# Bench wick cutter driven by shop air

**Who needs it and why**
We are a start-up that supplies small candle workshops. Our customers cut wick by hand, which is slow and gives uneven lengths. They need a bench machine that draws wick off a roll and cuts it to length.

**The work**
- Wick 1 to 3 mm thick.
- Lengths from 20 to 100 mm, set by the user without changing parts.
- Length repeats within 1 mm.
- At least 2,000 cuts an hour.
- Never more than 20 N of pull on the wick.
- Counts the pieces and delivers them into the user's own box.

**Rolls**
- Up to 1 kg, 110 mm across and 130 mm long, with a bore of 22 mm or more.
- Changed without tools.

**Bench and supply**
- Filtered air at 6 bar through a 4 mm tube, at most 50 l/min of free air.
- No mains lead. A small battery that lasts for years is acceptable.
- At most 600 mm wide, 350 mm deep and 600 mm high.
- At most 10 kg, so that one person can move it.
- Lint and wax crumbs are always about.

**Safety and care**
- No finger can reach the knife in use.
- No other moving part should trap a finger.
- After the air fails and returns, nothing feeds or cuts until the operator starts it.
- The user can change the knife in 10 minutes with hand keys.

**Volume**
- 10 machines a year.
- The first two are with pilot users 12 weeks after go-ahead.

**Design reasoning**

**Measuring a cord that can't be pushed**

The wick is limp, and at 100 mm it has to repeat within 1 mm. 2,000 cuts an hour leave 1.8 s for each.

Feed rollers come to mind first. A slip of 1% on waxed wick would use up the whole tolerance at 100 mm, and rollers need a motor or a rack with a one-way clutch. I choose a hitch feed. One clamp travels between two stops and carries the wick down, while a second clamp holds it during the return. The stops set the length. The price is an idle stroke. At 250 mm/s, 100 mm up and down takes 0.8 s. The knife's 10 mm at 100 mm/s adds 0.1 s and the clamps' change-over 0.2 s. With 0.4 s for the valves, a cycle is about 1.5 s, or 2,400 cuts an hour.

I stand the feed upright. Laid flat, 100 mm of loose wick would droop beyond the knife; upright, it hangs straight and falls away.

A rod cylinder would need a separate slide to keep the clamp in line. A rodless cylinder brings its own, in a body 260 mm long. Bore 20 gives 314 mm² x 0.6 N/mm² = 188 N, against 20 N of pull and about 7 N of moving weight. The moving clamp and the stop arm sit on the slide, and the holding clamp on the lower end cap. All three locate on dowels, so one body lines them up.

Each clamp is a round cylinder of bore 20 and stroke 10. A constant 1.5 bar on its rod side serves as the opening spring and takes 264 mm² x 0.15 = 40 N, which leaves 148 N to close. Two 3 mm rubber pads meet 1.2 mm before the stroke ends, so they take the thrust and not the cylinder's cap. On a 1 mm wick much of that force passes from pad to pad beside it. I estimate about 30 N of hold, still to be tested.

On the way down the wick is pushed, and between the clamp blocks up to 168 mm of it would be free to buckle. Three telescoping tubes close that gap. Their bores reach 9.3 mm, so a thin wick may still bow in them: to be tested, and they must be narrower if it does. Below the holding clamp, only 1 mm is open before the cutter block's own funnel.

A V-grooved wheel on a sealed bearing turns the wick from the roll to the feed. Two strands at 20 N load it with 40 N at most. Its cheeks stand 0.75 mm from its faces, less than the thinnest wick. The wheel's middle stands 33 mm to the right of the wick's line, so the wick leaves its groove plumb over the inlet tube. With its middle over the line, the wick would enter aslant, at about 12° with the lift down and 30° with it up, and could fray.

The length stop is an M8 rod in the stop arm, with a polyurethane buffer on its head. One turn is 1.25 mm, so going from 100 to 20 mm takes 64 turns. That is slow but fine enough, and a nut locks it. I size the stop for a blow of 450 N.

**Knife and piece**

A 3 mm wick has 7.1 mm² of section. At an assumed 106 N/mm² it takes 750 N to shear. Bore 40 gives 754 N, which is no margin; bore 50 gives 1,178 N. I take a compact ISO 21287 cylinder of bore 50 on two diagonal standoffs. Their M8 screws get 6 N m, which is 6 / (0.2 x 0.008) = 3,750 N of preload against 589 N each.

The blade slides in a bronze guide, 0.02 mm over a die with a 4 mm hole. At full stroke its edge stands 3 mm past the hole. Blade and die are O1 tool steel, hardened and ground. A fork on the push rod pushes the blade's tail, and a pin draws it back with play, so little side load reaches the cylinder.

An open tray under the die would leave the pieces to be picked out by hand. I use a closed duct whose floor lies 102 mm under the blade, so the longest piece hangs free until it is cut. The cutter's exhaust then blows it out at the rear, past the bench's edge.

**Sequence without a mains lead**

Solenoids and a controller would save tubes but need power. Three plunger valves report the ends of travel instead:

- Lift home: the holding clamp shuts, the upper one opens, and the knife goes forward.
- Knife through: a flank on the push rod tips a lever, the lift rises and the knife returns.
- Lift at its stop: the clamps change over, and 0.2 s later the lift comes down.

Throttled exhausts let one clamp shut before the other lets go. A start valve vents the drives when the air fails and stays shut until its button is pressed. With the main toggle off, both clamps stand open for threading. A reed switch on the cutter steps a counter with its own 3 V cell.

The valves that steer the cylinders hang under the base, which stands 50 mm off the bench. Four free loops serve the clamps, long enough for the upper one to rise. The tubes of the lift and its two limit valves pass through a slot and a hole in the base, and those of the cutter and its limit valve run round the front edge.

**Roll and brake**

The roll sits on a 20 mm core between flanges 148 mm apart. A spring presses the core between two felt washers with 25 N. With friction of 0.3 at a mean radius of 7.5 mm that is 2 x 25 x 0.3 x 0.0075 = 0.11 N m: 10 N on the wick at the last layer and 2 N on a full roll. A full 1 kg roll stores 1/4 x 1 x 0.25² = 0.016 J at feed speed and runs on by about 8 mm.

**Making ten**

Ten a year and twelve weeks to the first two rule out moulds and dies. Most plates and blocks are milled from 6061 and anodised, with round corners where the cutter turns. Round pieces are turned from stainless, brass, aluminium, acetal or HDPE, with close diameters cut in one chucking where they must run true. Sheet metal is laser cut, and only the front wheel bracket has a bend. The duct is curved and closed, so I print it in PETG, standing on its front wall to avoid supports. Cylinders, valves, fittings and bearing are stock items.

Assembly starts with the front plate, cutter block and cutter. Lift, clamps with telescope, stop arm and wheel follow, then the rear plate closes the tower. The die set slides in from the left. The valves that aren't on the tower yet, duct, spool and tubes come last. For service, two M3 screws free the guard, and die, guide and blade come out with it like a drawer.

**Against the brief**

- Wick size: 3 mm passes the narrowest hole, 3.5 mm. The grip on 1 mm is to be tested.
- Lengths of 20 to 100 mm: met. The lift's stroke is 100 mm, and at 20 mm the stop's rod still has 13 mm of thread in the arm.
- Repeat within 1 mm: to be tested, as buffer and wick both give.
- Output: 2,400 an hour by calculation, to be tested.
- Pull: about 10 N from the brake, to be tested with real felt. Starting a full roll adds to its 2 N: with 0.5 kg at the rim, 20 N allows 18 / 0.5 = 36 m/s². Whether the lift starts that gently has to be measured; if not, a sprung dancer arm must take the jerk.
- Counting: met while there is wick, since the counter follows the knife's strokes. Past the roll's end it counts empty ones, so a wick feeler that stops the cycle must be added. Delivery to a box: to be tested, because the blast hasn't been tried with wick. The rear feet must stand at the bench's edge. A push from the front could send the machine over there, so a screw clamp that opens 200 mm and reaches 100 mm comes in the box, for the pilot users too. The manual has it fitted before the air is connected: it grips the base and the bench left of the tower, 50 mm in front of the rear feet's middles. A push of 100 N at the wheel then loads it with at most 100 x 0.48 / 0.05 = 960 N.
- Rolls: met. 110 x 130 mm fits between flanges 128 mm across and 148 mm apart, and a 22 mm bore over the 20 mm core. A star knob and a thumb screw free them.
- Air: the cylinders sweep 106 cm³ a cycle; x 7 bar absolute x 40 a minute is 30 l/min, plus an estimated 10 for tubes and pilots, so 40 of the 50 allowed. Met.
- No mains lead: met. Only the counter draws current; how many years its cell lasts has to be worked out from the maker's data.
- Size: about 500 x 274 x 522.5 mm over tubes, cutter and spindle. Met as modelled, against 600 x 350 x 600 mm; the cover has to stay within that too.
- Mass: about 8 kg by estimate as modelled. The cover with its valve and the bench clamp, neither yet in the model, may add 2 kg, which makes 10 and leaves no margin, so the 10 mm base must be pocketed. To be tested on the scales.
- Lint and wax: the bearing is sealed and the telescope runs dry, but the home cam needs grease every month. To be tested.
- Knife out of reach: met. The die's hole is 4 mm, and guards cover both sides.
- No trapped fingers: missed. The tower's right side is open, and the length stop there closes with up to 188 N. Under the moving clamp the telescope leaves only 6.6 mm. The side is open so that the stop can be set, and a rule to switch off before reaching in doesn't help anyone who forgets it. Before release, to the pilot users too, a clear hinged cover must close in the length stop and the moving clamp, with a valve that cuts off and vents the start valve's supply when it opens. How the cover clears the moving clamp's tubes and the wick, and where its hinge and valve sit, has to be worked out. Whether the lift then loses its force before a hand gets there has to be tested.
- No restart: met by the start valve.
- Knife change in 10 minutes: to be tested.
- 10 a year: met, as no piece needs a mould or die. First two in 12 weeks: nothing waits for tooling, but the cover and the wick feeler are still to be designed, and only the first build will prove it.

design.py (build123d, millimetres) builds the pieces and their assembly, and ends with product, the parts list, where each made piece names the folder of its shop programs. Its other words: bodies: what moves as one, the first standing still; joins: how the copies of a body hold; joints: a tree, each at 0 in the pose drawn; holds_by: the pair that keeps a setting, or hand, or load; flexible: thin and springy; stops: copies that meet at the end of a range; followers: pushed along until they touch; springs: their two ends; cables: drawn only; order: each copy with the way it comes from, and how far; show: about six seconds of the product at work; comes_out: pulls right out; bends: pressed aside as the other moves; edge: stands at a table's edge; in_place: wound, tied or threaded where it sits; carries: the load of its use; yearly: how many are made in a year; spec: the ratings, loads, sizes and flows of such a product; drives: what moves each axis; tools: tool points with their payload. Part 1 of 4:

FILE: design.py
"""Pneumatic wick cutter: a hitch feed of two clamps on a rodless lift, over an air-driven shear."""
from math import copysign, cos, pi, radians, sin, tan
from typing import NamedTuple

from build123d import *


RIGHT, LEFT, BACK, FRONT, UP, DOWN = (1, 0, 0), (-1, 0, 0), (0, 1, 0), (0, -1, 0), (0, 0, 1), (0, 0, -1)
BOTH = (-1, 1)
STANDING = (Align.CENTER, Align.CENTER, Align.MIN)

# ---- Threads and screws
PITCH = {3: 0.5, 4: 0.7, 5: 0.8, 6: 1, 8: 1.25, 10: 1.5, 12: 1, 22: 1.5}
TAP_DRILL = {3: 2.5, 4: 3.3, 5: 4.2, 8: 6.8, 22: 20.5}
CLEARANCE = {3: 3.4, 4: 4.5, 5: 5.5, 6: 6.6, 8: 9}
COUNTERBORE = {3: (6.5, 3.3), 4: (8, 4.5), 5: (10, 5)}
CAP_HEAD = {3: (5.5, 2.5), 4: (7, 3), 5: (8.5, 4), 6: (10, 5), 8: (13, 6)}  # ISO 4762: head, key
LEAD_IN, SMALL_EDGE, FINE_EDGE = 0.5, 0.3, 0.2

# ---- Base
BASE_L, BASE_W, BASE_T, BASE_R, BASE_EDGE = 340, 180, 10, 6, 1
UNDER = 50
DECK = UNDER + BASE_T
FEET = [(i * 156, j * 76) for j in BOTH for i in BOTH]
FOOT_D = 50
TUBE_D, TUBE_HOLE, TUBE_MOUTH, TUBE_BEND = 4, 6, 7.5, 12.5
CLAMP_TUBE_HOLES = [(-152.5 + 10 * k, -37) for k in range(4)]
REAR_TUBE_HOLE = (-2, 72)
TUBE_SLOT_X, TUBE_SLOT_Y, TUBE_SLOT_W, TUBE_SLOT_L = 10, -23, 9, 34
DROP_SLOT_Y, DROP_SLOT_W, DROP_SLOT_L = 12, 16, 40  # a cut wick leans in it as its foot is blown to the rear
COUNTER_X, COUNTER_Y = -115.5, -73
COUNTER_CUT = (45, 22.2, 3.5)  # DIN 43700 cut-out for a 48 x 24 bezel
CORNER_HOLE, CORNER_INSET = 4, 1.4  # clear the corners of its square case, under the bezel
NAME_X, NAME_Y, NAME_W, NAME_L, NAME_T = 68.5, 4, 70, 106, 1.5

# ---- Tower
PLATE_X0, PLATE_X1, PLATE_H, PLATE_T, PLATE_R = -104, 16, 240, 8, 8
REAR_PLATE_X0, REAR_PLATE_H = -102, 237
HALF_GAP = 42
OUTSIDE = HALF_GAP + PLATE_T
PLATE_SCREW_X = (-86, -44, -2)
SPACER_X, SPACER_Z, SPACER_D = -6.5, 93.5, 12
SPARE_HOLE = (-39, 159)
WICK_X = -47

# ---- Lift: rodless cylinder, bore 20, with its slide at the back
LIFT_STROKE = 100
LIFT_X, LIFT_W, LIFT_Z, LIFT_TOP = -18.5, 38, 139, 399
LIFT_SIDE = LIFT_X + LIFT_W / 2
LIFT_HOLE_X, LIFT_SCREW_Z, LIFT_SPARE_Z = 14, (246, 286), 379
LIFT_PORTS = [(-35.5, 252), (-7, 388)]
LIFT_BORE_Y, LIFT_CAP = -19, 16
SLIDE_Y, SLIDE_W, SLIDE_Z, SLIDE_L = 8, 37, 181, 77  # it stays a finger's 25 mm off both end caps
MOUNT_SCREW_X, MOUNT_DOWEL_X, MOUNT_DOWEL_L = 6, 14.5, 12  # a row of holes, twice on the slide and once on the lower cap
DOWEL_PRESS, DOWEL_SLIP = 3.97, 4.02

# ---- Wheel and its brackets
WHEEL_X, WHEEL_Z, WHEEL_D, WHEEL_W = -14, 483.5, 78, 14.5  # the wick leaves it plumb over the inlet, and none fits between wheel and cheek
GROOVE_DEPTH, GROOVE_MOUTH, GROOVE_FLOOR = 7, 10, 3
BEARING_BORE, BEARING_D, BEARING_W = 15, 35, 11  # 6202
BRACKET_T, BRACKET_BEND, CHEEK_Y = 3, 3, SLIDE_Y
BRACKET_X0, BRACKET_X1, BRACKET_H, BRACKET_KNEE = -22, 20, 95, 46
FOOT_SCREW_X, FOOT_SCREW_Y = 12, -36
CHEEK_TAB_W, CHEEK_SCREW_X = 34, 10
AXLE_COLLAR_D = 19

# ---- Clamps: round cylinders, bore 20, with the front end of ISO 6432: nose M22 x 1.5 x 20, rod thread M8 x 20, tip 44 from the shoulder
CLAMP_STROKE = 10
FEED_Z, HOLD_Z = 252, 152
NOSE_L, ROD_END, ROD_THREAD = 20, 44, 20
WICK_WAY, FUNNEL_D = 4, 9.6
PAD_D, PAD_T, PAD_SEAT_D, PAD_SEAT, PAD_BACK = 9.8, 3, 10, 1, 2.2  # the fixed pad stands back from the wick's way
PAD_SQUEEZE = 1.2  # the pads meet so far before the end of the stroke, and take the piston's whole thrust
PAD_REACH = ROD_END + CLAMP_STROKE + PAD_T - PAD_SQUEEZE
CLAMP_X, CLAMP_D, CLAMP_L, CLAMP_FLAT = WICK_X + PAD_BACK - PAD_REACH, 30, 61, 14
BLOCK_X = CLAMP_X + PITCH[22]  # the cylinder stands up to one turn off the block, so that its ports face the front
WICK_AT = WICK_X - BLOCK_X
CLAMP_PORTS, CLAMP_NOTCHES = (-52, -4.5), (33, 57)
BLOCK_L, BLOCK_FRONT, BLOCK_BACK, BLOCK_H = 60.8, -15, 17, 32  # it stays a finger's 25 mm off both plates
TONGUE_END, TONGUE_H = 98.8, 20
TONGUE_Z = (TONGUE_H - BLOCK_H) / 2
JAW_D, JAW_L, JAW_FLATS, JAW_FLAT_L = 12, 15, 11, 6
NUT_T = 4
JAW_X = CLAMP_X + ROD_END + PAD_SEAT - JAW_L
SOCKET_D, SOCKET_L, SPIGOT_L, PRESS = 11, 6, 5, 0.04
INLET_D, INLET_L, INLET_HEX, INLET_HEX_L = 6, 50, 13, 24
FUNNEL_L, FUNNEL_RIM_D, FUNNEL_RIM_T, FUNNEL_SOCKET = 9.5, 13, 1.5, 6
# Three tubes between the clamps; collars and lips keep them in each other over the whole stroke
FEED_TUBE_D, FEED_TUBE_L, FEED_COLLAR_D, FEED_COLLAR_L, BOND_HOLE = 5, 78, 6.2, 5, 5.05
MIDDLE_D, MIDDLE_L, MIDDLE_COLLAR_D, MIDDLE_COLLAR_L = 8, 68, 9, 6
RECEIVER_D, RECEIVER_L, LIP_L, TUBE_PLAY = 13, 48, 3, 0.3
FEED_TUBE_Z = FEED_Z - BLOCK_H / 2 + FUNNEL_SOCKET - FEED_TUBE_L
MIDDLE_Z = HOLD_Z + BLOCK_H / 2 - SOCKET_L - (FUNNEL_D - MIDDLE_COLLAR_D) / 2 - SMALL_EDGE
MIDDLE_TRAVEL = HOLD_Z + BLOCK_H / 2 + RECEIVER_L - LIP_L - MIDDLE_Z - MIDDLE_COLLAR_L

# ---- Limit valves
LIMIT_W, LIMIT_T, LIMIT_H = 18, 15, 24
LIMIT_PORTS, LIMIT_HOLE_X, LIMIT_HOLES, LIMIT_RIVETS = (4, 12, 20), 3.3, (4, 20), [(8, 2), (11.5, 13), (11.5, 18.5)]
HEAD_W, HEAD_H = 12.5, 9
PLUNGER_X, PLUNGER_D, PLUNGER_OUT, PLUNGER_TRAVEL, PLUNGER_PRESS = 8, 4, 3, 2.5, 1.75  # they switch after 1 mm
TOP_VALVE_Y, TOP_VALVE_Z = -20.5, 365
HOME_VALVE_X, HOME_VALVE_Y, HOME_VALVE_Z = 1, HALF_GAP - LIMIT_T / 2, 273
CUT_VALVE_X, CUT_VALVE_Z = -10.5, 61
POST_D, POST_H, POST_RISER, POST_SCREW_X = 12, 25, 12, (-22, 1)
POST_Y = -OUTSIDE - POST_D
CUT_VALVE_Y = POST_Y - LIMIT_T / 2

# ---- Length stop, in line with the top valve's plunger, and the home cam
STOP_X, STOP_Y, STOP_Z, STOP_ROD_L = LIFT_SIDE + PLUNGER_X, TOP_VALVE_Y, TOP_VALVE_Z - LIMIT_H - HEAD_H, 115
STOP_HEAD_D, STOP_HEAD_L, STOP_HEAD_GRIP = 14, 19, 8
BUFFER_D, BUFFER_T, BUFFER_SEAT_D, BUFFER_SEAT = 10, 3, 10.2, 1
BUFFER_Z = STOP_Z - LIFT_STROKE - BUFFER_T
STOP_HEAD_Z = BUFFER_Z + BUFFER_SEAT - STOP_HEAD_L
STOP_BLOCK_W, STOP_BLOCK_D, STOP_BLOCK_H, STOP_BLOCK_SCREWS, ANVIL_D = 13.5, 12, 33, (6, 21), 14
STOP_BLOCK_Y = TOP_VALVE_Y + LIMIT_T / 2
CAM_T, CAM_W, CAM_FOOT, CAM_LOBE, CAM_RAMP, CAM_SLOT = 4, 14, 10, 8, 30, 9
CAM_Y = HOME_VALVE_Y - CAM_T / 2
ARM_W, ARM_H, ARM_BRIDGE = 14, 16, 12
ARM_Z = SLIDE_Z + ARM_H / 2
STOP_TRAVEL = ARM_Z + ARM_H / 2 + NUT_T - (STOP_HEAD_Z + STOP_HEAD_GRIP - STOP_ROD_L)
MOUNT_ZS = (FEED_Z + TONGUE_Z, HOLD_Z + TONGUE_Z, ARM_Z)

# ---- Cutter: compact cylinder, bore 50, hole square and threads as ISO 21287
CUT_STROKE = 10
CUT_X, CUT_Z = -44.5, 106.5
CUT_FACE, CUT_SQUARE, CUT_L, CUT_CAP, CUT_SLOT = 65.5, 46.5, 55, 14, 11
CUT_PORTS, G18, G18_PITCH = [(-7, -47), (7, -7.5)], 9.728, 0.907  # G1/8
CUT_OPENING = 38
STANDOFF_D, STANDOFF_BORE, STANDOFF_L = 12, 8.2, 45
STANDOFF_PILOT_D, STANDOFF_PILOT_L, STANDOFF_SEAT, PILOT_PLAY = 10, 4, 2.5, 0.04  # centred in the plate and in the cylinder's cap
STANDOFFS = [(CUT_X + s * CUT_SQUARE / 2, CUT_Z + s * CUT_SQUARE / 2) for s in BOTH]
CUT_Y, CUT_ROD_OUT = -OUTSIDE - STANDOFF_L, 8
PUSH_D, PUSH_L, PUSH_STUD, PUSH_PILOT, PUSH_FLATS, PUSH_FLAT_L = 16, 58, 14, 1, 13, 12.5
WAIST_D, WAIST_FROM, WAIST_TO, WAIST_RAMP = 13, 7.5, 25, 20  # its flank lifts the trip lever once the wick is cut
FORK_W, FORK_L, PIN_AT, PIN_X, PIN_L = 4, 11.5, 53.5, 2, 12  # the pin is off centre, so the blade fits only bevel up
PUSH_Y = CUT_Y + CUT_ROD_OUT
LEVER_X, LEVER_Z, LEVER_W, LEVER_TIP, LEVER_SWING = -22, 90, 11, 3, 7
PIVOT_D, PIVOT_L, PIVOT_PLAY, TRIP_SCREW_L = 6, 12, 0.1, 25
TRIP_TIP_D, TRIP_TIP_L, TRIP_TIP_OUT = 2.5, 4, 1.5
# Die set, measured from the cutter's axis where it crosses the wick's plane
DIE_W, DIE_Y0, DIE_Y1, DIE_T, DIE_TOP, DIE_HOLE = 32, -18, 22, 6, -1.5, 4
DIE_SCREW_X, DIE_SCREW_Y, DOWEL_Y, DOWEL_L = 11, (-11, 15), 2, 14
DIE_WICK = WICK_X - CUT_X
BED_TOP, BED_BOTTOM, ROOF_TOP = DIE_TOP - DIE_T, -31.5, 28.5
BED_FRONT_SCREWS, BED_REAR_SCREWS, BED_DOWELS = [(3.5, 24.5), (0, -25.5)], [(-9, -19.5), (9, -19.5)], [(-10, -25.5), (10, -25.5)]
BED_SLOT_Y, BED_SLOT_W, BED_SLOT_L = 7, 11, 26
WINDOW_PLAY, WINDOW_R, WINDOW_CORNER, WINDOW_INSET, TAIL_SLOT = 0.1, 5.5, 8, 2.5, 6
GUIDE_T, GUIDE_W, GUIDE_DEPTH, GUIDE_MOUTH = 10, 14, 3, 10
BLADE_W, BLADE_T, SHEAR_GAP, BLADE_NOTCH, BLADE_FLOAT = GUIDE_W - 0.1, GUIDE_DEPTH - 0.06, 0.02, 4.4, 0.4
BLADE_TAIL, BLADE_EDGE, BLADE_RAKE, BLADE_BEVEL = PUSH_Y + PUSH_L - FORK_L, -4.5, 10, 25
GUARD_T, GUARD_Y0, GUARD_Y1, GUARD_H = 2, -41, 35, 31
GUARD_SCREWS, DRAWER_SCREW = [(-32, 10), (29, -10)], (-5, 5)

# ---- Chute: a closed duct under the base, blown out over the bench's edge after each cut
CHUTE_T, CHUTE_W, CHUTE_FLOOR, CHUTE_ROOF, CHUTE_KNEE, CHUTE_END = 2, DROP_SLOT_W + 1, 3, 30, 60, 112
CHUTE_Y0, CHUTE_Y1, CHUTE_FRONT = DROP_SLOT_Y - DROP_SLOT_L / 2, DROP_SLOT_Y + DROP_SLOT_L / 2, 6
CHUTE_FLANGE_W, CHUTE_FLANGE_T, CHUTE_SCREWS = 40, 3, [(-15.5, 0), (15.5, 24)]
NOZZLE_Z, INSERT_D, INSERT_L, BENCH_EDGE = 7, 6, 5, 105

# ---- Spool: it lifts out of the uprights with spindle and brake, and its rear flange then slides off over them
SPOOL_X, SPOOL_Z, FLANGE_D, FLANGE_T, FLANGE_GAP = 135.5, 127, 128, 4, 148
UPRIGHT_W, UPRIGHT_T, UPRIGHT_Z0, UPRIGHT_Z1, UPRIGHT_R, UPRIGHT_SCREW_X = 48, 4, UNDER, 139, 12, 19
JOURNAL, JOURNAL_PLAY = 12, 0.3
EDGE_SCREW_Z = UNDER + BASE_T / 2
CORE_D, CORE_BORE, CORE_L, CORE_STEP_D = 20, 12, 164, 18
BUSH_D, BUSH_L, BUSH_FLANGE, BUSH_PRESS, BRAKE_D = 14, 14, 2, 0.08, 19.5
HUB_D, HUB_BORE, HUB_L, THUMB_SCREW_L = 36, 20.25, 10, 10
SPINDLE_D, SPINDLE_HOLE, SPINDLE_L, SPINDLE_STUD, SPINDLE_TAIL, TAIL_PILOT = 10, 10.2, 170, 21, 39, 18
COLLAR_D, COLLAR_T, COLLAR_SPIGOT, FELT_T, SLEEVE_D, SLEEVE_L, SLEEVE_FLANGE, WASHER_T = 24, 5, 3.5, 2, 16, 10, 2, 1.6
COLLAR_Y = -BASE_W / 2
CORE_Y = COLLAR_Y + COLLAR_T + FELT_T + BUSH_FLANGE
HUB_Y = CORE_Y + 2 * FLANGE_T + FLANGE_GAP
BRAKE_Y = CORE_Y + CORE_L + BUSH_FLANGE
SPRING_Y = BRAKE_Y + FELT_T + SLEEVE_L
SPRING_D, SPRING_WIRE, SPRING_COILS, SPRING_FREE, SPRING_L = 11, 1.2, 5, 20.5, 14  # 25 N, set by the brake nut
KNOB_D, KNOB_H, KNOB_LOBES, KNOB_TURN = 49, 22, 7, 23

# ---- Start and stop toggle
TOGGLE_X, TOGGLE_Z, TOGGLE_BODY, TOGGLE_L, TOGGLE_PIVOT, TOGGLE_THROW = 91, 41, 16, 26, 6, 30
TAB_W, TAB_H, TAB_SCREW_X = 29, 30, 8.5

# ---- Directional valves under the base
VALVE_L, VALVE_W, VALVE_T, VALVE_Y = 64, 27, 18, 40
VALVE_Z = UNDER - VALVE_T / 2
CLAMP_VALVE_X, LIFT_VALVE_X, CUTTER_VALVE_X = VALVE_XS = (-120, 26, 124)
VALVE_OUTLET, VALVE_EXHAUST, VALVE_SCREWS = 10, 14, [(-22, -8), (22, 8)]
UNIT_L, UNIT_W, UNIT_SCREWS = 40, 20, [(-15, -6), (15, 6)]  # the bodies of timer, start valve and regulator
TIMER_AT, START_AT, REGULATOR_AT = (82, -32), (144, -28), (-64, -48)
TIMER_OUTLET, START_PORTS = -12.5, [(-8, 5), (2, -5)]
CLIP_REACH, SUPPLY_X = 7, 118
CLIPS = [(LIFT_VALVE_X + VALVE_OUTLET - CLIP_REACH, 5), (SUPPLY_X - CLIP_REACH, -32)]

# ---- Push-in fittings for 4 mm tube
PORT_DEPTH, STUB, FITTING_RISE = 4.5, 3.5, 11.5
ELBOW_ARM, TEE_ARM, UNION_ARM, STRAIGHT_L, WYE_L, WYE_HALF = 16.5, 13.5, 16, 12, 26, 5
THROTTLE_ARM, THROTTLE_RISE, BANJO_ARM, BANJO_RISE = 19.5, 10, 21, 18


# ======================================================================== Features
class Outline(BaseSketchObject):
    """A polygon of corners (u, v) or (u, v, radius)."""

    def __init__(self, corners, mode=Mode.ADD):
        face = Face(Wire.make_polygon([corner[:2] for corner in corners]))
        for u, v, *radius in corners:
            if radius:
                face = face.fillet_2d(radius[0], [face.vertices().sort_by_distance((u, v, 0))[0]])
        super().__init__(face, mode=mode)


class Holes(NamedTuple):
    """Like holes, which start at spots on a face and run along way."""
    name: str
    way: tuple
    spots: list
    d: float
    depth: float
    end: str = "through"  # or "point", "flat"
    tap: float = 0
    tap_depth: float = 0
    counterbore: tuple = ()
    countersink: float = 0
    ream: bool = False


def clear(name, way, spots, size, depth):
    return Holes(name, way, spots, CLEARANCE[size], depth)


def sunk(name, way, spots, size, depth):
    return Holes(name, way, spots, CLEARANCE[size], depth, counterbore=COUNTERBORE[size])


def tapped(name, way, spots, size, depth, spare=3):
    return Holes(name, way, spots, TAP_DRILL[size], depth + spare * PITCH[size], "point", size, depth)


def tapped_through(name, way, spots, size, depth):
    return Holes(name, way, spots, TAP_DRILL[size], depth, "through", size, depth)


def reamed(name, way, spots, d, depth, end="through"):
    return Holes(name, way, spots, d, depth, end, countersink=round(d) + 2 * SMALL_EDGE, ream=True)


def drill(*patterns):
    for h in patterns:
        with Locations(*[Plane(spot, z_dir=h.way) for spot in h.spots]):
            Cylinder(h.d / 2, h.depth, align=STANDING, mode=Mode.SUBTRACT)
            if h.end == "point":
                with Locations((0, 0, h.depth)):
                    Cone(h.d / 2, 0, h.d / 2 / tan(radians(59)), align=STANDING, mode=Mode.SUBTRACT)
            if h.tap:
                Cylinder(h.tap / 2, h.tap_depth, align=STANDING, mode=Mode.SUBTRACT)
            if h.counterbore:
                Cylinder(h.counterbore[0] / 2, h.counterbore[1], align=STANDING, mode=Mode.SUBTRACT)
            if h.countersink:
                Cone(h.countersink / 2, 0, h.countersink / 2, align=STANDING, mode=Mode.SUBTRACT)


def rectangle(u0, u1, v0, v1, *radius):
    return [(u0, v0, *radius), (u1, v0, *radius), (u1, v1, *radius), (u0, v1, *radius)]


def block(x0, x1, y0, y1, z0, z1, mode=Mode.ADD):
    with Locations((x0, y0, z0)):
        Box(x1 - x0, y1 - y0, z1 - z0, align=Align.MIN, mode=mode)


def boss(d, length, start=(0, 0, 0), way=UP, mode=Mode.ADD):
    with Locations(Plane(start, z_dir=way)):
        Cylinder(d / 2, length, align=STANDING, mode=mode)


def bore(d, length, start=(0, 0, 0), way=UP):
    boss(d, length, start, way, Mode.SUBTRACT)


def hexagon(flats, z0, z1, mode=Mode.ADD):
    with BuildSketch(Plane.XY.offset(z0)) as section:
        RegularPolygon(flats / 2, 6, major_radius=False)
    extrude(section.sketch, z1 - z0, mode=mode)


def turn(profile, mode=Mode.ADD):
    """Revolves a half section of (radius, z) about Z."""
    with BuildSketch(Plane.XZ) as section:
        Outline(profile)
    revolve(section.sketch, Axis.Z, mode=mode)


def barrel(d, z0, z1, edge=LEAD_IN):
    """The outside of a turned length, chamfered at both ends."""
    return [(d / 2 - edge, z0), (d / 2, z0 + edge), (d / 2, z1 - edge), (d / 2 - edge, z1)]


def passage(d, z1, z0, top=LEAD_IN, bottom=LEAD_IN):
    """The inside of a turned length from the top down, chamfered at both mouths."""
    return [(d / 2 + top, z1), (d / 2, z1 - top), (d / 2, z0 + bottom), (d / 2 + bottom, z0)]


def bend(plane, radius, thickness, angle, length):
    """The bent zone of a sheet: about the plane's normal, from its x axis on."""
    with Locations(plane):
        for r, mode in ((radius + thickness, Mode.ADD), (radius, Mode.SUBTRACT)):
            Cylinder(r, length, angle, align=(Align.NONE, Align.NONE, Align.MIN), mode=mode)


def thread(d, start, way, length, male=False, pitch=None):
    return {"male": male, "d": d, "pitch": pitch or PITCH[d], "from": list(start), "to": list(Vector(start) + Vector(way) * length)}


def ports(threads):
    """The tapped holes of a bought unit."""
    for t in threads:
        if not t["male"]:
            run = Vector(t["to"]) - Vector(t["from"])
            bore(t["d"], run.length, tuple(t["from"]), run)


# ======================================================================== Base and tower
BASE_OUTLINE = rectangle(-BASE_L / 2, BASE_L / 2, -BASE_W / 2, BASE_W / 2, BASE_R)
PLATE_SCREWS = [(x, s * (HALF_GAP + PLATE_T / 2)) for s in BOTH for x in PLATE_SCREW_X]
POST_SCREWS = [(x, POST_Y + POST_D / 2) for x in POST_SCREW_X]
VALVE_SCREW_SPOTS = [(x + u, VALVE_Y + v) for x in VALVE_XS for u, v in VALVE_SCREWS]
VALVE_SCREW_SPOTS += [(x + u, y + v) for x, y in (TIMER_AT, START_AT, REGULATOR_AT) for u, v in UNIT_SCREWS]
CHUTE_SCREW_SPOTS = [(WICK_X + u, y) for u, y in CHUTE_SCREWS]
UPRIGHT_SCREW_XS = [SPOOL_X + s * UPRIGHT_SCREW_X for s in BOTH]
TAB_SCREW_XS = [TOGGLE_X + s * TAB_SCREW_X for s in BOTH]
BASE_SLOTS = {"drop slot": (WICK_X, DROP_SLOT_Y, DROP_SLOT_W, DROP_SLOT_L), "tube slot": (TUBE_SLOT_X, TUBE_SLOT_Y, TUBE_SLOT_W, TUBE_SLOT_L)}
COUNTER_CORNERS = [(COUNTER_X + i * (COUNTER_CUT[0] / 2 - CORNER_INSET), COUNTER_Y + j * (COUNTER_CUT[1] / 2 - CORNER_INSET)) for i in BOTH for j in BOTH]
TUBE_HOLES = [*CLAMP_TUBE_HOLES, REAR_TUBE_HOLE]
TUBE_MOUTHS = Holes("tube holes", DOWN, [(*p, 0) for p in TUBE_HOLES], TUBE_HOLE, BASE_T, countersink=TUBE_MOUTH)
BASE_HOLES = [
    tapped_through("feet", UP, [(*p, -BASE_T) for p in FEET], 8, BASE_T),
    sunk("tower screws", UP, [(*p, -BASE_T) for p in PLATE_SCREWS + POST_SCREWS], 4, BASE_T),
    Holes("tube holes", UP, [(*p, -BASE_T) for p in TUBE_HOLES], TUBE_HOLE, BASE_T, countersink=TUBE_MOUTH),
    Holes("counter corners", UP, [(*p, -BASE_T) for p in COUNTER_CORNERS], CORNER_HOLE, BASE_T),
    tapped_through("tube clips", UP, [(*p, -BASE_T) for p in CLIPS], 4, BASE_T),
    tapped("valves and chute", UP, [(*p, -BASE_T) for p in VALVE_SCREW_SPOTS + CHUTE_SCREW_SPOTS], 3, 6),
    tapped("front edge", BACK, [(x, -BASE_W / 2, -BASE_T / 2) for x in TAB_SCREW_XS + UPRIGHT_SCREW_XS], 4, 7.1, spare=1.6),
    tapped("rear edge", FRONT, [(x, BASE_W / 2, -BASE_T / 2) for x in UPRIGHT_SCREW_XS], 4, 7.1, spare=1.6),
]


def make_base():
    """Origin: the middle of the top face."""
    with BuildPart() as base:
        with BuildSketch():
            Outline(BASE_OUTLINE)
        extrude(amount=-BASE_T)
        chamfer(base.edges().filter_by(Plane.XY), BASE_EDGE)
        with BuildSketch():
            with Locations((COUNTER_X, COUNTER_Y)):
                RectangleRounded(*COUNTER_CUT)
            for x, y, width, length in BASE_SLOTS.values():
                with Locations((x, y)):
                    SlotOverall(length, width, rotation=90)
        extrude(amount=-BASE_T, mode=Mode.SUBTRACT)
        drill(*BASE_HOLES, TUBE_MOUTHS)
    return base.part


def on_plate(spots):
    return [(x, 0, z - DECK) for x, z in spots]


PLATE_OUTLINE, REAR_PLATE_OUTLINE = ([(x0, 0), (PLATE_X1, 0), (PLATE_X1, height, PLATE_R), (x0, height, PLATE_R)]
                                     for x0, height in ((PLATE_X0, PLATE_H), (REAR_PLATE_X0, REAR_PLATE_H)))
LIFT_SCREWS = [(LIFT_X + s * LIFT_HOLE_X, z) for z in LIFT_SCREW_Z for s in BOTH]
FRONT_SCREWS = [(CUT_X + u, CUT_Z + v) for u, v in BED_FRONT_SCREWS]
REAR_SCREWS = [(CUT_X + u, CUT_Z + v) for u, v in BED_REAR_SCREWS]
HOME_SCREWS = [(HOME_VALVE_X + LIMIT_HOLE_X, HOME_VALVE_Z + z) for z in LIMIT_HOLES]
FRONT_PLATE_HOLES = [
    sunk("lift screws", BACK, on_plate(LIFT_SCREWS), 5, PLATE_T),
    clear("cutter block and spacer", BACK, on_plate([*FRONT_SCREWS, (SPACER_X, SPACER_Z)]), 5, PLATE_T),
    reamed("standoffs", BACK, on_plate(STANDOFFS), STANDOFF_PILOT_D, PLATE_T),
    reamed("cutter block's dowels", BACK, on_plate([(CUT_X + u, CUT_Z + v) for u, v in BED_DOWELS]), DOWEL_SLIP, PLATE_T),
    clear("cutter square", BACK, on_plate([(2 * CUT_X - x, z) for x, z in STANDOFFS]), 8, PLATE_T),
    Holes("spare hole", BACK, on_plate([SPARE_HOLE]), 5, PLATE_T),
    tapped("foot", UP, [(x, PLATE_T / 2, 0) for x in PLATE_SCREW_X], 4, 12),
]
REAR_PLATE_HOLES = [
    clear("cutter block and spacer", FRONT, on_plate([*REAR_SCREWS, (SPACER_X, SPACER_Z)]), 5, PLATE_T),
    Holes("way for the cutter screws", FRONT, on_plate(STANDOFFS), 15, PLATE_T),
    tapped_through("home valve", FRONT, on_plate(HOME_SCREWS), 3, PLATE_T),
    tapped("foot", UP, [(x, -PLATE_T / 2, 0) for x in PLATE_SCREW_X], 4, 12),
]


def make_front_plate():
    """Origin: on the lower edge of the outer face."""
    with BuildPart() as plate:
        with BuildSketch(Plane.XZ):
            Outline(PLATE_OUTLINE)
            with Locations((CUT_X, CUT_Z - DECK)):
                Circle(CUT_OPENING / 2, mode=Mode.SUBTRACT)
        extrude(amount=PLATE_T, dir=BACK)
        drill(*FRONT_PLATE_HOLES)
    return plate.part


def make_rear_plate():
    with BuildPart() as plate:
        with BuildSketch(Plane.XZ):
            Outline(REAR_PLATE_OUTLINE)
        extrude(amount=PLATE_T, dir=FRONT)
        drill(*REAR_PLATE_HOLES)
    return plate.part


SPACER_HOLES = [tapped("plate screw", way, [(0, 0, z)], 5, 10) for way, z in ((DOWN, 2 * HALF_GAP), (UP, 0))]


def make_tower_spacer():
    with BuildPart() as spacer:
        turn([(0, 0), *barrel(SPACER_D, 0, 2 * HALF_GAP), (0, 2 * HALF_GAP)])
        drill(*SPACER_HOLES)
    return spacer.part


def make_nameplate():
    with BuildPart() as plate:
        with BuildSketch():
            RectangleRounded(NAME_W, NAME_L, 3)
        extrude(amount=NAME_T)
    return plate.part


def make_toggle_bracket():
    """Origin: the toggle's axis."""
    with BuildPart() as bracket:
        with BuildSketch():
            Outline(rectangle(-TAB_W / 2, TAB_W / 2, DECK - TAB_H - TOGGLE_Z, DECK - TOGGLE_Z, 4))
            Circle(12.2 / 2, mode=Mode.SUBTRACT)
            with Locations(*[(s * TAB_SCREW_X, EDGE_SCREW_Z - TOGGLE_Z) for s in BOTH]):
                Circle(CLEARANCE[4] / 2, mode=Mode.SUBTRACT)
        extrude(amount=UPRIGHT_T)
    return bracket.part


def make_chute():
    """Origin: on the bench, in the wick's line. The floor lies 102 under the blade, so the longest wick hangs free until it is cut."""
    front, rear, floor, roof = CHUTE_Y0 - CHUTE_FRONT, CHUTE_Y1 + 2 * CHUTE_T, CHUTE_FLOOR - CHUTE_T, CHUTE_ROOF + CHUTE_T
    eaves = UNDER - CHUTE_FLANGE_T
    with BuildPart() as chute:
        with BuildSketch(Plane.YZ):
            Outline([(front, floor), (CHUTE_END, floor), (CHUTE_END, roof), (CHUTE_KNEE + 1, roof, 20), (rear, eaves), (front, eaves)])
        extrude(amount=CHUTE_W / 2 + CHUTE_T, both=True)
        block(-CHUTE_FLANGE_W / 2, CHUTE_FLANGE_W / 2, front, rear, eaves, UNDER)
        with BuildSketch(Plane.YZ):
            Outline([(CHUTE_Y0, CHUTE_FLOOR), (CHUTE_END, CHUTE_FLOOR), (CHUTE_END, CHUTE_ROOF), (CHUTE_KNEE, CHUTE_ROOF, 22),
                     (CHUTE_Y1, eaves), (CHUTE_Y1, UNDER), (CHUTE_Y0, UNDER)])
        extrude(amount=CHUTE_W / 2, both=True, mode=Mode.SUBTRACT)
        with BuildSketch(Plane.XY.offset(eaves)):  # gussets: the mouth ends in a V, which prints without a bridge
            for side in BOTH:
                Outline([(0, CHUTE_Y1), (side * CHUTE_W / 2, CHUTE_Y1 - CHUTE_W / 2), (side * CHUTE_W / 2, CHUTE_Y1)])
        extrude(amount=CHUTE_FLANGE_T, dir=UP)
        bore(INSERT_D, CHUTE_FRONT, (0, front, NOZZLE_Z), BACK)
        drill(clear("base", DOWN, [(*p, UNDER) for p in CHUTE_SCREWS], 3, CHUTE_FLANGE_T))
    return chute.part


# ======================================================================== Wheel, length stop and valve trips
CHEEK_FROM, FOOT_FROM = BRACKET_T + BRACKET_BEND, -CHEEK_Y - BRACKET_T - BRACKET_BEND
CHEEK = [(BRACKET_X1, CHEEK_FROM), (BRACKET_X1, BRACKET_H, 12), (BRACKET_X0, BRACKET_H, 12), (BRACKET_X0, CHEEK_FROM)]
BRACKET_FOOT = [(BRACKET_X0, FOOT_FROM), (BRACKET_X0, -24, 3), (-LIFT_W / 2, -HALF_GAP, 3), (BRACKET_X1, -HALF_GAP, 2), (BRACKET_X1, FOOT_FROM)]
AXLE_HOLE = (WHEEL_X - LIFT_X, WHEEL_Z - LIFT_TOP, CLEARANCE[6])
FOOT_SCREWS = [(s * FOOT_SCREW_X, FOOT_SCREW_Y) for s in BOTH]
CHEEK_SCREWS = [(s * CHEEK_SCREW_X, -LIFT_CAP / 2) for s in BOTH]


def make_front_bracket():
    """Origin: on the lift's top, in the wick's plane."""
    with BuildPart() as bracket:
        with BuildSketch(Plane.XZ.offset(CHEEK_Y)):
            Outline(CHEEK)
            with Locations(AXLE_HOLE[:2]):
                Circle(AXLE_HOLE[2] / 2, mode=Mode.SUBTRACT)
        extrude(amount=BRACKET_T, dir=FRONT)
        bend(Plane((BRACKET_X1, FOOT_FROM, CHEEK_FROM), BACK, LEFT), BRACKET_BEND, BRACKET_T, 90, BRACKET_X1 - BRACKET_X0)
        with BuildSketch():
            Outline(BRACKET_FOOT)
            with Locations(*FOOT_SCREWS):
                Circle(CLEARANCE[5] / 2, mode=Mode.SUBTRACT)
        extrude(amount=BRACKET_T, dir=UP)
    return bracket.part


def make_rear_bracket():
    """A flat cheek; its tab lies on the back of the lift's upper cap."""
    half = CHEEK_TAB_W / 2
    with BuildPart() as bracket:
        with BuildSketch():
            Outline([*CHEEK[1:-1], (BRACKET_X0, BRACKET_KNEE, 25), (-half, 0, 25), (-half, -LIFT_CAP, 3), (half, -LIFT_CAP, 3)])
            with Locations(AXLE_HOLE[:2]):
                Circle(AXLE_HOLE[2] / 2, mode=Mode.SUBTRACT)
            with Locations(*CHEEK_SCREWS):
                Circle(CLEARANCE[5] / 2, mode=Mode.SUBTRACT)
        extrude(amount=BRACKET_T)
    return bracket.part


# The bearing is pressed in past a barb, up to a lip
WHEEL_LIP_D, WHEEL_BARB_D, WHEEL_SEAT_D, BEARING_AT = 31, BEARING_D - 0.8, BEARING_D - 0.08, (WHEEL_W - BEARING_W) / 2
WHEEL_MOUTH = [(BEARING_D / 2 + SMALL_EDGE, 0), (WHEEL_BARB_D / 2, BEARING_AT - 0.5)]
WHEEL_SEAT = [(WHEEL_BARB_D / 2, BEARING_AT), (WHEEL_SEAT_D / 2, BEARING_AT), (WHEEL_SEAT_D / 2, BEARING_AT + BEARING_W)]
WHEEL_LIP = [(WHEEL_LIP_D / 2, BEARING_AT + BEARING_W), (WHEEL_LIP_D / 2, WHEEL_W)]


def make_wheel():
    rim, floor, mid = WHEEL_D / 2, WHEEL_D / 2 - GROOVE_DEPTH, WHEEL_W / 2
    with BuildPart() as wheel:
        turn(barrel(WHEEL_D, 0, WHEEL_W) + (WHEEL_MOUTH + WHEEL_SEAT + WHEEL_LIP)[::-1])
        turn([(floor, mid - GROOVE_FLOOR / 2), (rim, mid - GROOVE_MOUTH / 2), (rim, mid + GROOVE_MOUTH / 2), (floor, mid + GROOVE_FLOOR / 2)], Mode.SUBTRACT)
    return wheel.part


AXLE_SHOULDER, AXLE_L, AXLE_D = CHEEK_Y - BEARING_W / 2, 2 * CHEEK_Y - 0.5, BEARING_BORE - 0.01
AXLE_PROFILE = [(AXLE_COLLAR_D / 2, 0), (AXLE_COLLAR_D / 2, AXLE_SHOULDER), (AXLE_D / 2, AXLE_SHOULDER), *barrel(AXLE_D, 0, AXLE_L)[2:]]
AXLE_SPACER_L, AXLE_SPACER_BORE = 2 * CHEEK_Y - AXLE_SHOULDER - BEARING_W, 15.25


def make_axle():
    with BuildPart() as axle:
        turn([(0, 0), *AXLE_PROFILE, (0, AXLE_L)])
        bore(CLEARANCE[6], AXLE_L)
    return axle.part


def ring(outside, inside, length):
    with BuildPart() as piece:
        with BuildSketch():
            Circle(outside / 2)
            Circle(inside / 2, mode=Mode.SUBTRACT)
        extrude(amount=length)
    return piece.part


def make_axle_spacer():
    return ring(AXLE_COLLAR_D, AXLE_SPACER_BORE, AXLE_SPACER_L)


def mounting(x, y, z, depth, screws):
    """Two screws and two dowels, from the back into the lift."""
    return [screws("lift screws", FRONT, [(x + s * MOUNT_SCREW_X, y, z) for s in BOTH], 5, depth),
            reamed("lift dowels", FRONT, [(x + s * MOUNT_DOWEL_X, y, z) for s in BOTH], DOWEL_SLIP, depth)]


STOP_HEAD_HOLES = [tapped("stop rod", UP, [(0, 0, 0)], 8, STOP_HEAD_GRIP + 2), Holes("buffer seat", DOWN, [(0, 0, STOP_HEAD_L)], BUFFER_SEAT_D, BUFFER_SEAT, "flat")]


def make_stop_head():
    """Bonded on its rod, and locked by a nut. Its buffer lands squarely on the stop block, and presses the top valve's plunger flush."""
    with BuildPart() as head:
        turn([(0, 0), *barrel(STOP_HEAD_D, 0, STOP_HEAD_L, SMALL_EDGE), (0, STOP_HEAD_L)])  # its knurl is left plain
        drill(*STOP_HEAD_HOLES)
    return head.part


ARM_X0, ARM_X1, ARM_Y0 = STOP_X - LIFT_X - ARM_W / 2, STOP_X - LIFT_X + ARM_W / 2, STOP_Y - ARM_W / 2
ARM_OUTLINE = [(-SLIDE_W / 2, ARM_Y0), (ARM_X1, ARM_Y0, 5), (ARM_X1, SLIDE_Y + ARM_BRIDGE, 8), (SLIDE_W / 2, SLIDE_Y + ARM_BRIDGE, 5.5),
               (SLIDE_W / 2, CAM_Y, 1), (-SLIDE_W / 2, CAM_Y, 1)]
ARM_HOLES = [tapped_through("stop rod", DOWN, [(STOP_X - LIFT_X, STOP_Y, ARM_H / 2)], 8, ARM_H), *mounting(0, CAM_Y, 0, CAM_Y - SLIDE_Y, clear)]


def make_stop_arm():
    """Origin: the lift's middle, in the wick's plane. It reaches round the lift's side, level with the piston."""
    with BuildPart() as arm:
        with BuildSketch():
            Outline(ARM_OUTLINE)
        extrude(amount=ARM_H / 2, both=True)
        block(-SLIDE_W / 2, ARM_X0, ARM_Y0, SLIDE_Y, -ARM_H / 2, ARM_H / 2, Mode.SUBTRACT)
        drill(*ARM_HOLES)
    return arm.part


def make_home_cam():
    """Origin: between its screws. It is set in its slots so that the lobe has pressed the home valve as the lift comes home.
    Ramp and lobe are greased (lithium grease with MoS2) at assembly and once a month."""
    free = HOME_VALVE_X - PLUNGER_OUT - LIFT_X
    edge, lobe, crest = free - 1, free + PLUNGER_PRESS, HOME_VALVE_Z + LIMIT_H + HEAD_H / 2 - ARM_Z - 0.5
    with BuildPart() as cam:
        with BuildSketch():
            Outline([(-edge, -CAM_FOOT, 3), (edge, -CAM_FOOT, 3), (edge, crest - (lobe - edge) / tan(radians(CAM_RAMP))), (lobe, crest), (lobe, crest + CAM_LOBE, 3),
                     (edge - CAM_W, crest + CAM_LOBE, 6), (-edge, CAM_FOOT, 20)])
            with Locations(*[(s * MOUNT_SCREW_X, 0) for s in BOTH]):
                SlotOverall(CAM_SLOT, CLEARANCE[5], rotation=90, mode=Mode.SUBTRACT)
        extrude(amount=CAM_T)
    return cam.part


STOP_BLOCK_BOX = (0, STOP_BLOCK_W, -ANVIL_D, STOP_BLOCK_D, 0, STOP_BLOCK_H)
STOP_BLOCK_HOLES = [
    sunk("lift body", LEFT, [(STOP_BLOCK_W, STOP_BLOCK_D / 2, z) for z in STOP_BLOCK_SCREWS], 4, STOP_BLOCK_W),
    tapped_through("top valve", BACK, [(LIMIT_HOLE_X, 0, TOP_VALVE_Z - z - STOP_Z) for z in LIMIT_HOLES], 3, STOP_BLOCK_D),
    clear("plunger", UP, [(PLUNGER_X, STOP_Y - STOP_BLOCK_Y, 0)], PLUNGER_D, HEAD_H),
]


def make_stop_block():
    """The top valve stands on its anvil and reaches through it, so no blow gets to the valve."""
    with BuildPart() as stop:
        block(*STOP_BLOCK_BOX)
        block(0, STOP_BLOCK_W, -ANVIL_D, 0, HEAD_H, STOP_BLOCK_H, Mode.SUBTRACT)
        drill(*STOP_BLOCK_HOLES)
    return stop.part


POST_X0, POST_X1, POST_TOP = LEVER_X - POST_RISER / 2, CUT_VALVE_X + LIMIT_W, LEVER_Z - DECK + POST_RISER / 2
POST_OUTLINE = [(POST_X0, 0), (POST_X1, 0), (POST_X1, POST_H), (POST_X0 + POST_RISER, POST_H, 5.5), (POST_X0 + POST_RISER, POST_TOP, 4), (POST_X0, POST_TOP, 4)]
POST_HOLES = [
    tapped_through("cut valve", BACK, on_plate([(CUT_VALVE_X + LIMIT_HOLE_X, CUT_VALVE_Z + z) for z in LIMIT_HOLES]), 3, POST_D),
    tapped_through("lever's pivot", BACK, on_plate([(LEVER_X, LEVER_Z)]), 5, POST_D),
    tapped("base screws", UP, [(x, POST_D / 2, 0) for x in POST_SCREW_X], 4, 12),
]


def make_valve_post():
    """Carries the cut valve and its trip lever."""
    with BuildPart() as post:
        with BuildSketch(Plane.XZ):
            Outline(POST_OUTLINE)
        extrude(amount=POST_D, dir=BACK)
        drill(*POST_HOLES)
    return post.part


LEVER_T, LEVER_UP, LEVER_OUT = PIVOT_L - 2 * PIVOT_PLAY, CUT_Z - LEVER_Z, CUT_VALVE_X + PLUNGER_X - LEVER_X
LEVER_SOLE = CUT_VALVE_Z + LIMIT_H + PLUNGER_OUT - LEVER_Z
LEVER_BOX = (-LEVER_W / 2, LEVER_OUT + PLUNGER_D / 2, -LEVER_T, 0, -LEVER_W / 2, LEVER_UP + LEVER_W / 2)
LEVER_OUTLINE = [(-LEVER_W / 2, -LEVER_W / 2, 5), (3, -LEVER_W / 2, 5), (LEVER_W - 2, LEVER_SOLE, 6), (LEVER_BOX[1], LEVER_SOLE), (LEVER_BOX[1], LEVER_SOLE + LEVER_TIP, 1),
                 (LEVER_W / 2, LEVER_W / 2, 4), (LEVER_W / 2, LEVER_BOX[5], 1), (-LEVER_W / 2, LEVER_BOX[5], 1)]
LEVER_HOLES = [Holes("pivot", FRONT, [(0, 0, 0)], PIVOT_D + PIVOT_PLAY, LEVER_T),
               tapped_through("trip screw", RIGHT, [(-LEVER_W / 2, CUT_VALVE_Y - POST_Y + PIVOT_PLAY, LEVER_UP)], 4, LEVER_W)]


def make_trip_lever():
    """Origin: its pivot. Its screw rides in the push rod's waist, and sets how far the cut valve is pressed; nothing here opens by more than 2 mm."""
    with BuildPart() as lever:
        with BuildSketch(Plane.XZ):
            Outline(LEVER_OUTLINE)
        extrude(amount=LEVER_T, dir=FRONT)
        drill(*LEVER_HOLES)
    return lever.part


# ======================================================================== Clamps
CLAMP_BOX = (0, TONGUE_END, BLOCK_FRONT, BLOCK_BACK, -BLOCK_H / 2, BLOCK_H / 2)
CLAMP_HOLES = [
    Holes("cylinder nose", RIGHT, [(0, 0, 0)], TAP_DRILL[22], JAW_X - BLOCK_X + CLAMP_STROKE + 1, "flat", 22, NOSE_L + 3, countersink=23),
    Holes("jaw's bore", RIGHT, [(0, 0, 0)], JAW_D + 1, WICK_AT + PAD_BACK + 1, "flat"),
    Holes("pad seat", RIGHT, [(0, 0, 0)], PAD_SEAT_D, WICK_AT + PAD_BACK + PAD_T, "flat"),
    reamed("tube socket", DOWN, [(WICK_AT, 0, BLOCK_H / 2)], SOCKET_D, SOCKET_L, "flat"),
    Holes("funnel's seat", UP, [(WICK_AT, 0, -BLOCK_H / 2)], SOCKET_D, FUNNEL_L + 3.5, "flat", counterbore=(FUNNEL_RIM_D + 0.25, FUNNEL_RIM_T), ream=True),
    tapped("nose lock", DOWN, [(NOSE_L / 2, 0, BLOCK_H / 2)], 4, 7.5),
    *mounting(LIFT_X - BLOCK_X, BLOCK_BACK, TONGUE_Z, BLOCK_BACK - SLIDE_Y, sunk),
]
WICK_INLET = Holes("wick inlet", DOWN, [(WICK_AT, 0, BLOCK_H / 2 - SOCKET_L)], WICK_WAY, SOCKET_L, "point", countersink=FUNNEL_D)


def make_clamp_block():
    """Origin: the cylinder's axis on the end face. The jaw runs in a closed bore, and the tongue lies on the back of the lift.
    The cylinder is screwed home, turned back until its ports face the front, and locked by a set screw."""
    with BuildPart() as clamp:
        block(*CLAMP_BOX)
        block(BLOCK_L, TONGUE_END, BLOCK_FRONT, SLIDE_Y, -BLOCK_H / 2, BLOCK_H / 2, Mode.SUBTRACT)
        block(BLOCK_L, TONGUE_END, BLOCK_FRONT, BLOCK_BACK, TONGUE_H - BLOCK_H / 2, BLOCK_H / 2, Mode.SUBTRACT)
        drill(*CLAMP_HOLES, WICK_INLET)
    return clamp.part


JAW_HOLES = [tapped_through("piston rod", UP, [(0, 0, 0)], 8, JAW_L - PAD_SEAT), Holes("pad seat", DOWN, [(0, 0, JAW_L)], PAD_SEAT_D, PAD_SEAT, "flat")]


def spanner_flats(flats, d, z0, z1):
    block(-d, d, flats / 2, d, z0, z1, Mode.SUBTRACT)
    block(-d, d, -d, -flats / 2, z0, z1, Mode.SUBTRACT)


def make_jaw():
    """Screwed on until the rod's tip is flush with the pad's seat and backs the pad, and locked by a nut."""
    with BuildPart() as jaw:
        turn([(0, 0), *barrel(JAW_D, 0, JAW_L), (0, JAW_L)])
        drill(*JAW_HOLES)
        spanner_flats(JAW_FLATS, JAW_D, 0, JAW_FLAT_L)
    return jaw.part


def make_pad():
    with BuildPart() as pad:
        with BuildSketch():
            Circle(PAD_D / 2)
        extrude(amount=PAD_T)
    return pad.part


SPIGOT = [*barrel(SOCKET_D + PRESS, -SPIGOT_L, 0, SMALL_EDGE)[:2], ((SOCKET_D + PRESS) / 2, 0)]
INLET_TIP = barrel(INLET_D, 0, INLET_L, FINE_EDGE)[2:]


def make_inlet_tube():
    """Origin: the shoulder that seats on the feed clamp."""
    with BuildPart() as tube:
        hexagon(INLET_HEX, 0, INLET_HEX_L)
        turn([(0, -SPIGOT_L), *SPIGOT, (INLET_D / 2, 0), *INLET_TIP, (0, INLET_L)])
        turn([(0, INLET_L), *passage(WICK_WAY, INLET_L, -SPIGOT_L), (0, -SPIGOT_L)], Mode.SUBTRACT)
    return tube.part


FUNNEL_PROFILE = [(FUNNEL_RIM_D / 2, 0), (FUNNEL_RIM_D / 2, FUNNEL_RIM_T), ((SOCKET_D + PRESS) / 2, FUNNEL_RIM_T), *barrel(SOCKET_D + PRESS, 0, FUNNEL_L, SMALL_EDGE)[2:]]


def make_funnel():
    """Gathers the wick under the jaw. Under the feed clamp, the feed tube is bonded in it up to the shoulder."""
    with BuildPart() as funnel:
        turn([(0, 0), *FUNNEL_PROFILE, (0, FUNNEL_L)])
        drill(Holes("wick", DOWN, [(0, 0, FUNNEL_L)], WICK_WAY, FUNNEL_L, countersink=FUNNEL_D),
              Holes("feed tube", UP, [(0, 0, 0)], BOND_HOLE, FUNNEL_SOCKET, "flat", countersink=BOND_HOLE + 2 * SMALL_EDGE))
    return funnel.part


def make_feed_tube():
    return ring(FEED_TUBE_D, WICK_WAY, FEED_TUBE_L)

def make_feed_collar():
    return ring(FEED_COLLAR_D, BOND_HOLE, FEED_COLLAR_L)


def lipped(collar, inner, z0, z1):
    """The bore of a telescope's tube, for the next one's collar, and the lip that holds it in."""
    return [Holes("bore", UP, [(0, 0, z0)], collar + TUBE_PLAY, z1 - z0 - LIP_L, "flat"), Holes("lip", DOWN, [(0, 0, z1)], inner + TUBE_PLAY, LIP_L)]


MIDDLE_HOLES, RECEIVER_HOLES = lipped(FEED_COLLAR_D, FEED_TUBE_D, 0, MIDDLE_L), lipped(MIDDLE_COLLAR_D, MIDDLE_D, -SPIGOT_L, RECEIVER_L)
MIDDLE_PROFILE = [(MIDDLE_COLLAR_D / 2, MIDDLE_COLLAR_L), (MIDDLE_D / 2, MIDDLE_COLLAR_L), *barrel(MIDDLE_D, 0, MIDDLE_L)[2:]]


def make_middle_tube():
    """Rests in the hold clamp's inlet until the feed tube's collar takes it along."""
    with BuildPart() as tube:
        turn([(0, 0), *barrel(MIDDLE_COLLAR_D, 0, MIDDLE_L, SMALL_EDGE)[:2], *MIDDLE_PROFILE, (0, MIDDLE_L)])
        drill(*MIDDLE_HOLES)
    return tube.part


def make_receiver_tube():
    with BuildPart() as tube:
        turn([(0, -SPIGOT_L), *SPIGOT, (RECEIVER_D / 2, 0), *barrel(RECEIVER_D, 0, RECEIVER_L, LIP_L / 2)[2:], (0, RECEIVER_L)])
        drill(*RECEIVER_HOLES)
    return tube.part


# ======================================================================== Cutter
STANDOFF_PILOT = [*barrel(STANDOFF_PILOT_D - PILOT_PLAY, -STANDOFF_PILOT_L, 0, SMALL_EDGE)[:2], ((STANDOFF_PILOT_D - PILOT_PLAY) / 2, 0)]
STANDOFF_END = STANDOFF_L + STANDOFF_SEAT


def make_standoff():
    """Origin: the shoulder that seats on the front plate. Its M8 screw is tightened to 6 N m and no more, with threadlocker: the shoulder is narrow."""
    with BuildPart() as standoff:
        turn([*STANDOFF_PILOT, (STANDOFF_D / 2, 0), *barrel(STANDOFF_D, 0, STANDOFF_END, SMALL_EDGE)[2:],
              *passage(STANDOFF_BORE, STANDOFF_END, -STANDOFF_PILOT_L, FINE_EDGE, FINE_EDGE)])
    return standoff.part


def stud(size, pilot, length):
    """A threaded end under z = 0, from its tip up: chamfer, thread, relief and a plain pilot."""
    r, pitch = size / 2, PITCH[size]
    root, relief = r - 0.8 * pitch, -pilot - 2 * pitch
    return [(root, -length), (r, -length + r - root), (r, relief), (root, relief), (root, -pilot), (r, -pilot), (r, 0)]


PUSH_HOLES = [reamed("blade pin", FRONT, [(-PIN_X, PUSH_FLATS / 2, PIN_AT)], DOWEL_PRESS, PUSH_FLATS)]
WAIST_FLANK = (PUSH_D - WAIST_D) / 2 / tan(radians(WAIST_RAMP))
WAIST = [(PUSH_D / 2, WAIST_FROM), (WAIST_D / 2, WAIST_FROM + WAIST_FLANK), (WAIST_D / 2, WAIST_TO - WAIST_FLANK), (PUSH_D / 2, WAIST_TO)]


def make_push_rod():
    """Origin: the shoulder on the piston rod. Outside the tower nothing stands out from it."""
    with BuildPart() as rod:
        body = barrel(PUSH_D, 0, PUSH_L)
        turn([(0, -PUSH_STUD), *stud(10, PUSH_PILOT, PUSH_STUD), *body[:2], *WAIST, *body[2:], (0, PUSH_L)])
        spanner_flats(PUSH_FLATS, PUSH_D, PUSH_L - PUSH_FLAT_L, PUSH_L)
        block(-PUSH_D, PUSH_D, -FORK_W / 2, FORK_W / 2, PUSH_L - FORK_L, PUSH_L, Mode.SUBTRACT)
        drill(*PUSH_HOLES)
    return rod.part


def die_screws(z):
    return [(s * DIE_SCREW_X, y, z) for s in BOTH for y in DIE_SCREW_Y]


def dowels(z):
    return [(s * DIE_SCREW_X, DOWEL_Y, z) for s in BOTH]


WINDOW = rectangle(DIE_Y0 - WINDOW_PLAY / 2, DIE_Y1 + WINDOW_PLAY / 2, BED_TOP, DIE_TOP + GUIDE_T + WINDOW_PLAY, WINDOW_R)
TAIL_WAY, TAIL_DEPTH = rectangle(-HALF_GAP - TAIL_SLOT, DIE_Y0 + TAIL_SLOT, -TAIL_SLOT / 2, TAIL_SLOT / 2, TAIL_SLOT / 2 - 0.2), (DIE_W - GUIDE_W) / 2
BED_SLOT = (DIE_WICK, BED_SLOT_Y, BED_SLOT_W, BED_SLOT_L)
BED_HOLES = [
    Holes("window's corners", RIGHT, [(-DIE_W / 2, y - copysign(WINDOW_INSET, y), z - copysign(WINDOW_INSET, z)) for y, z, _ in WINDOW], WINDOW_CORNER, DIE_W),
    Holes("wick funnel", DOWN, [(DIE_WICK, 0, ROOF_TOP)], WICK_WAY, ROOF_TOP - WINDOW[2][1], countersink=FUNNEL_D),
    Holes("push rod", BACK, [(0, -HALF_GAP, 0)], PUSH_D + 1, HALF_GAP + DIE_Y0 + 2, "flat"),
    Holes("dowels", BACK, [(u, -HALF_GAP, v) for u, v in BED_DOWELS], DOWEL_PRESS, MOUNT_DOWEL_L / 2 + 2, "point", countersink=4.6, ream=True),
    tapped("front screws", BACK, [(u, -HALF_GAP, v) for u, v in BED_FRONT_SCREWS], 5, 10),
    tapped("rear screws", FRONT, [(u, HALF_GAP, v) for u, v in BED_REAR_SCREWS], 5, 10),
    *[tapped(name, (-s, 0, 0), [(s * DIE_W / 2, *p) for p in GUARD_SCREWS], 3, 7) for name, s in zip(("left guard", "right guard"), BOTH)],
]


def make_cutter_block():
    """Ties the side plates together, and shuts in the fork and the die set. Die, guide and blade slide out to the left as a drawer, behind their guard."""
    with BuildPart() as bed:
        with BuildSketch(Plane.YZ):
            Outline(rectangle(-HALF_GAP, HALF_GAP, BED_BOTTOM, ROOF_TOP))
            Outline(WINDOW, Mode.SUBTRACT)
        extrude(amount=DIE_W / 2, both=True)
        with BuildSketch(Plane.YZ.offset(-DIE_W / 2)):
            Outline(TAIL_WAY)
        extrude(amount=TAIL_DEPTH, mode=Mode.SUBTRACT)
        with BuildSketch(Plane.XY):
            with Locations(BED_SLOT[:2]):
                SlotOverall(BED_SLOT_L, BED_SLOT_W, rotation=90)
        extrude(amount=BED_BOTTOM, mode=Mode.SUBTRACT)
        drill(*BED_HOLES)
    return bed.part


DIE_OUTLINE = rectangle(-DIE_W / 2, DIE_W / 2, DIE_Y0, DIE_Y1, 2)
DIE_HOLES = [
    sunk("screws", UP, die_screws(-DIE_T), 3, DIE_T),
    reamed("dowels", UP, dowels(-DIE_T), DOWEL_SLIP, DIE_T),
    Holes("wick hole", UP, [(DIE_WICK, 0, -DIE_T)], DIE_HOLE, DIE_T, counterbore=(6, 3.5), ream=True),
]


def make_die():
    """Origin: on the cutting face. The hole is relieved from below."""
    with BuildPart() as die:
        with BuildSketch():
            Outline(DIE_OUTLINE)
        extrude(amount=-DIE_T)
        drill(*DIE_HOLES)
    return die.part


GUIDE_HOLES = [
    tapped_through("screws", UP, die_screws(0), 3, GUIDE_T),
    reamed("dowels", UP, dowels(0), DOWEL_PRESS, GUIDE_T),
    tapped("guard", RIGHT, [(-DIE_W / 2, DRAWER_SCREW[0], DRAWER_SCREW[1] - DIE_TOP)], 3, 7, spare=1.6),
    Holes("wick funnel", DOWN, [(DIE_WICK, 0, GUIDE_T)], 3.5, GUIDE_T - GUIDE_DEPTH, countersink=GUIDE_MOUTH),
]


def make_blade_guide():
    with BuildPart() as guide:
        with BuildSketch():
            Outline(DIE_OUTLINE)
        extrude(amount=GUIDE_T)
        block(-GUIDE_W / 2, GUIDE_W / 2, DIE_Y0, DIE_Y1, 0, GUIDE_DEPTH, Mode.SUBTRACT)
        drill(*GUIDE_HOLES)
    return guide.part


def blade_edge(x):
    return x, BLADE_EDGE + x * tan(radians(BLADE_RAKE))


def blade_outline(width):
    return [(-width / 2, BLADE_TAIL), (width / 2, BLADE_TAIL), blade_edge(width / 2), blade_edge(-width / 2)]


NOTCH_X, NOTCH_Y = PIN_X - BLADE_FLOAT, PUSH_Y + PIN_AT


def make_blade():
    """Origin: on the flat underside. The fork's floor pushes its tail; the pin only draws it back, and leaves the notch sideways."""
    along = Vector(cos(radians(BLADE_RAKE)), sin(radians(BLADE_RAKE)), 0)
    bevel = Plane((0, BLADE_EDGE, 0), along, Vector(UP).rotate(Axis((0, 0, 0), along), -BLADE_BEVEL))
    with BuildPart() as blade:
        with BuildSketch():
            Outline(blade_outline(BLADE_W))
            SlotCenterPoint((BLADE_W / 2, NOTCH_Y), (NOTCH_X, NOTCH_Y), BLADE_NOTCH, mode=Mode.SUBTRACT)
        extrude(amount=BLADE_T)
        split(bisect_by=bevel, keep=Keep.BOTTOM)
    return blade.part


def make_guard():
    with BuildPart() as guard:
        with BuildSketch():
            Outline(rectangle(GUARD_Y0, GUARD_Y1, -GUARD_H / 2, GUARD_H / 2, 3))
            with Locations(*GUARD_SCREWS, DRAWER_SCREW):
                Circle(CLEARANCE[3] / 2, mode=Mode.SUBTRACT)
        extrude(amount=GUARD_T)
    return guard.part
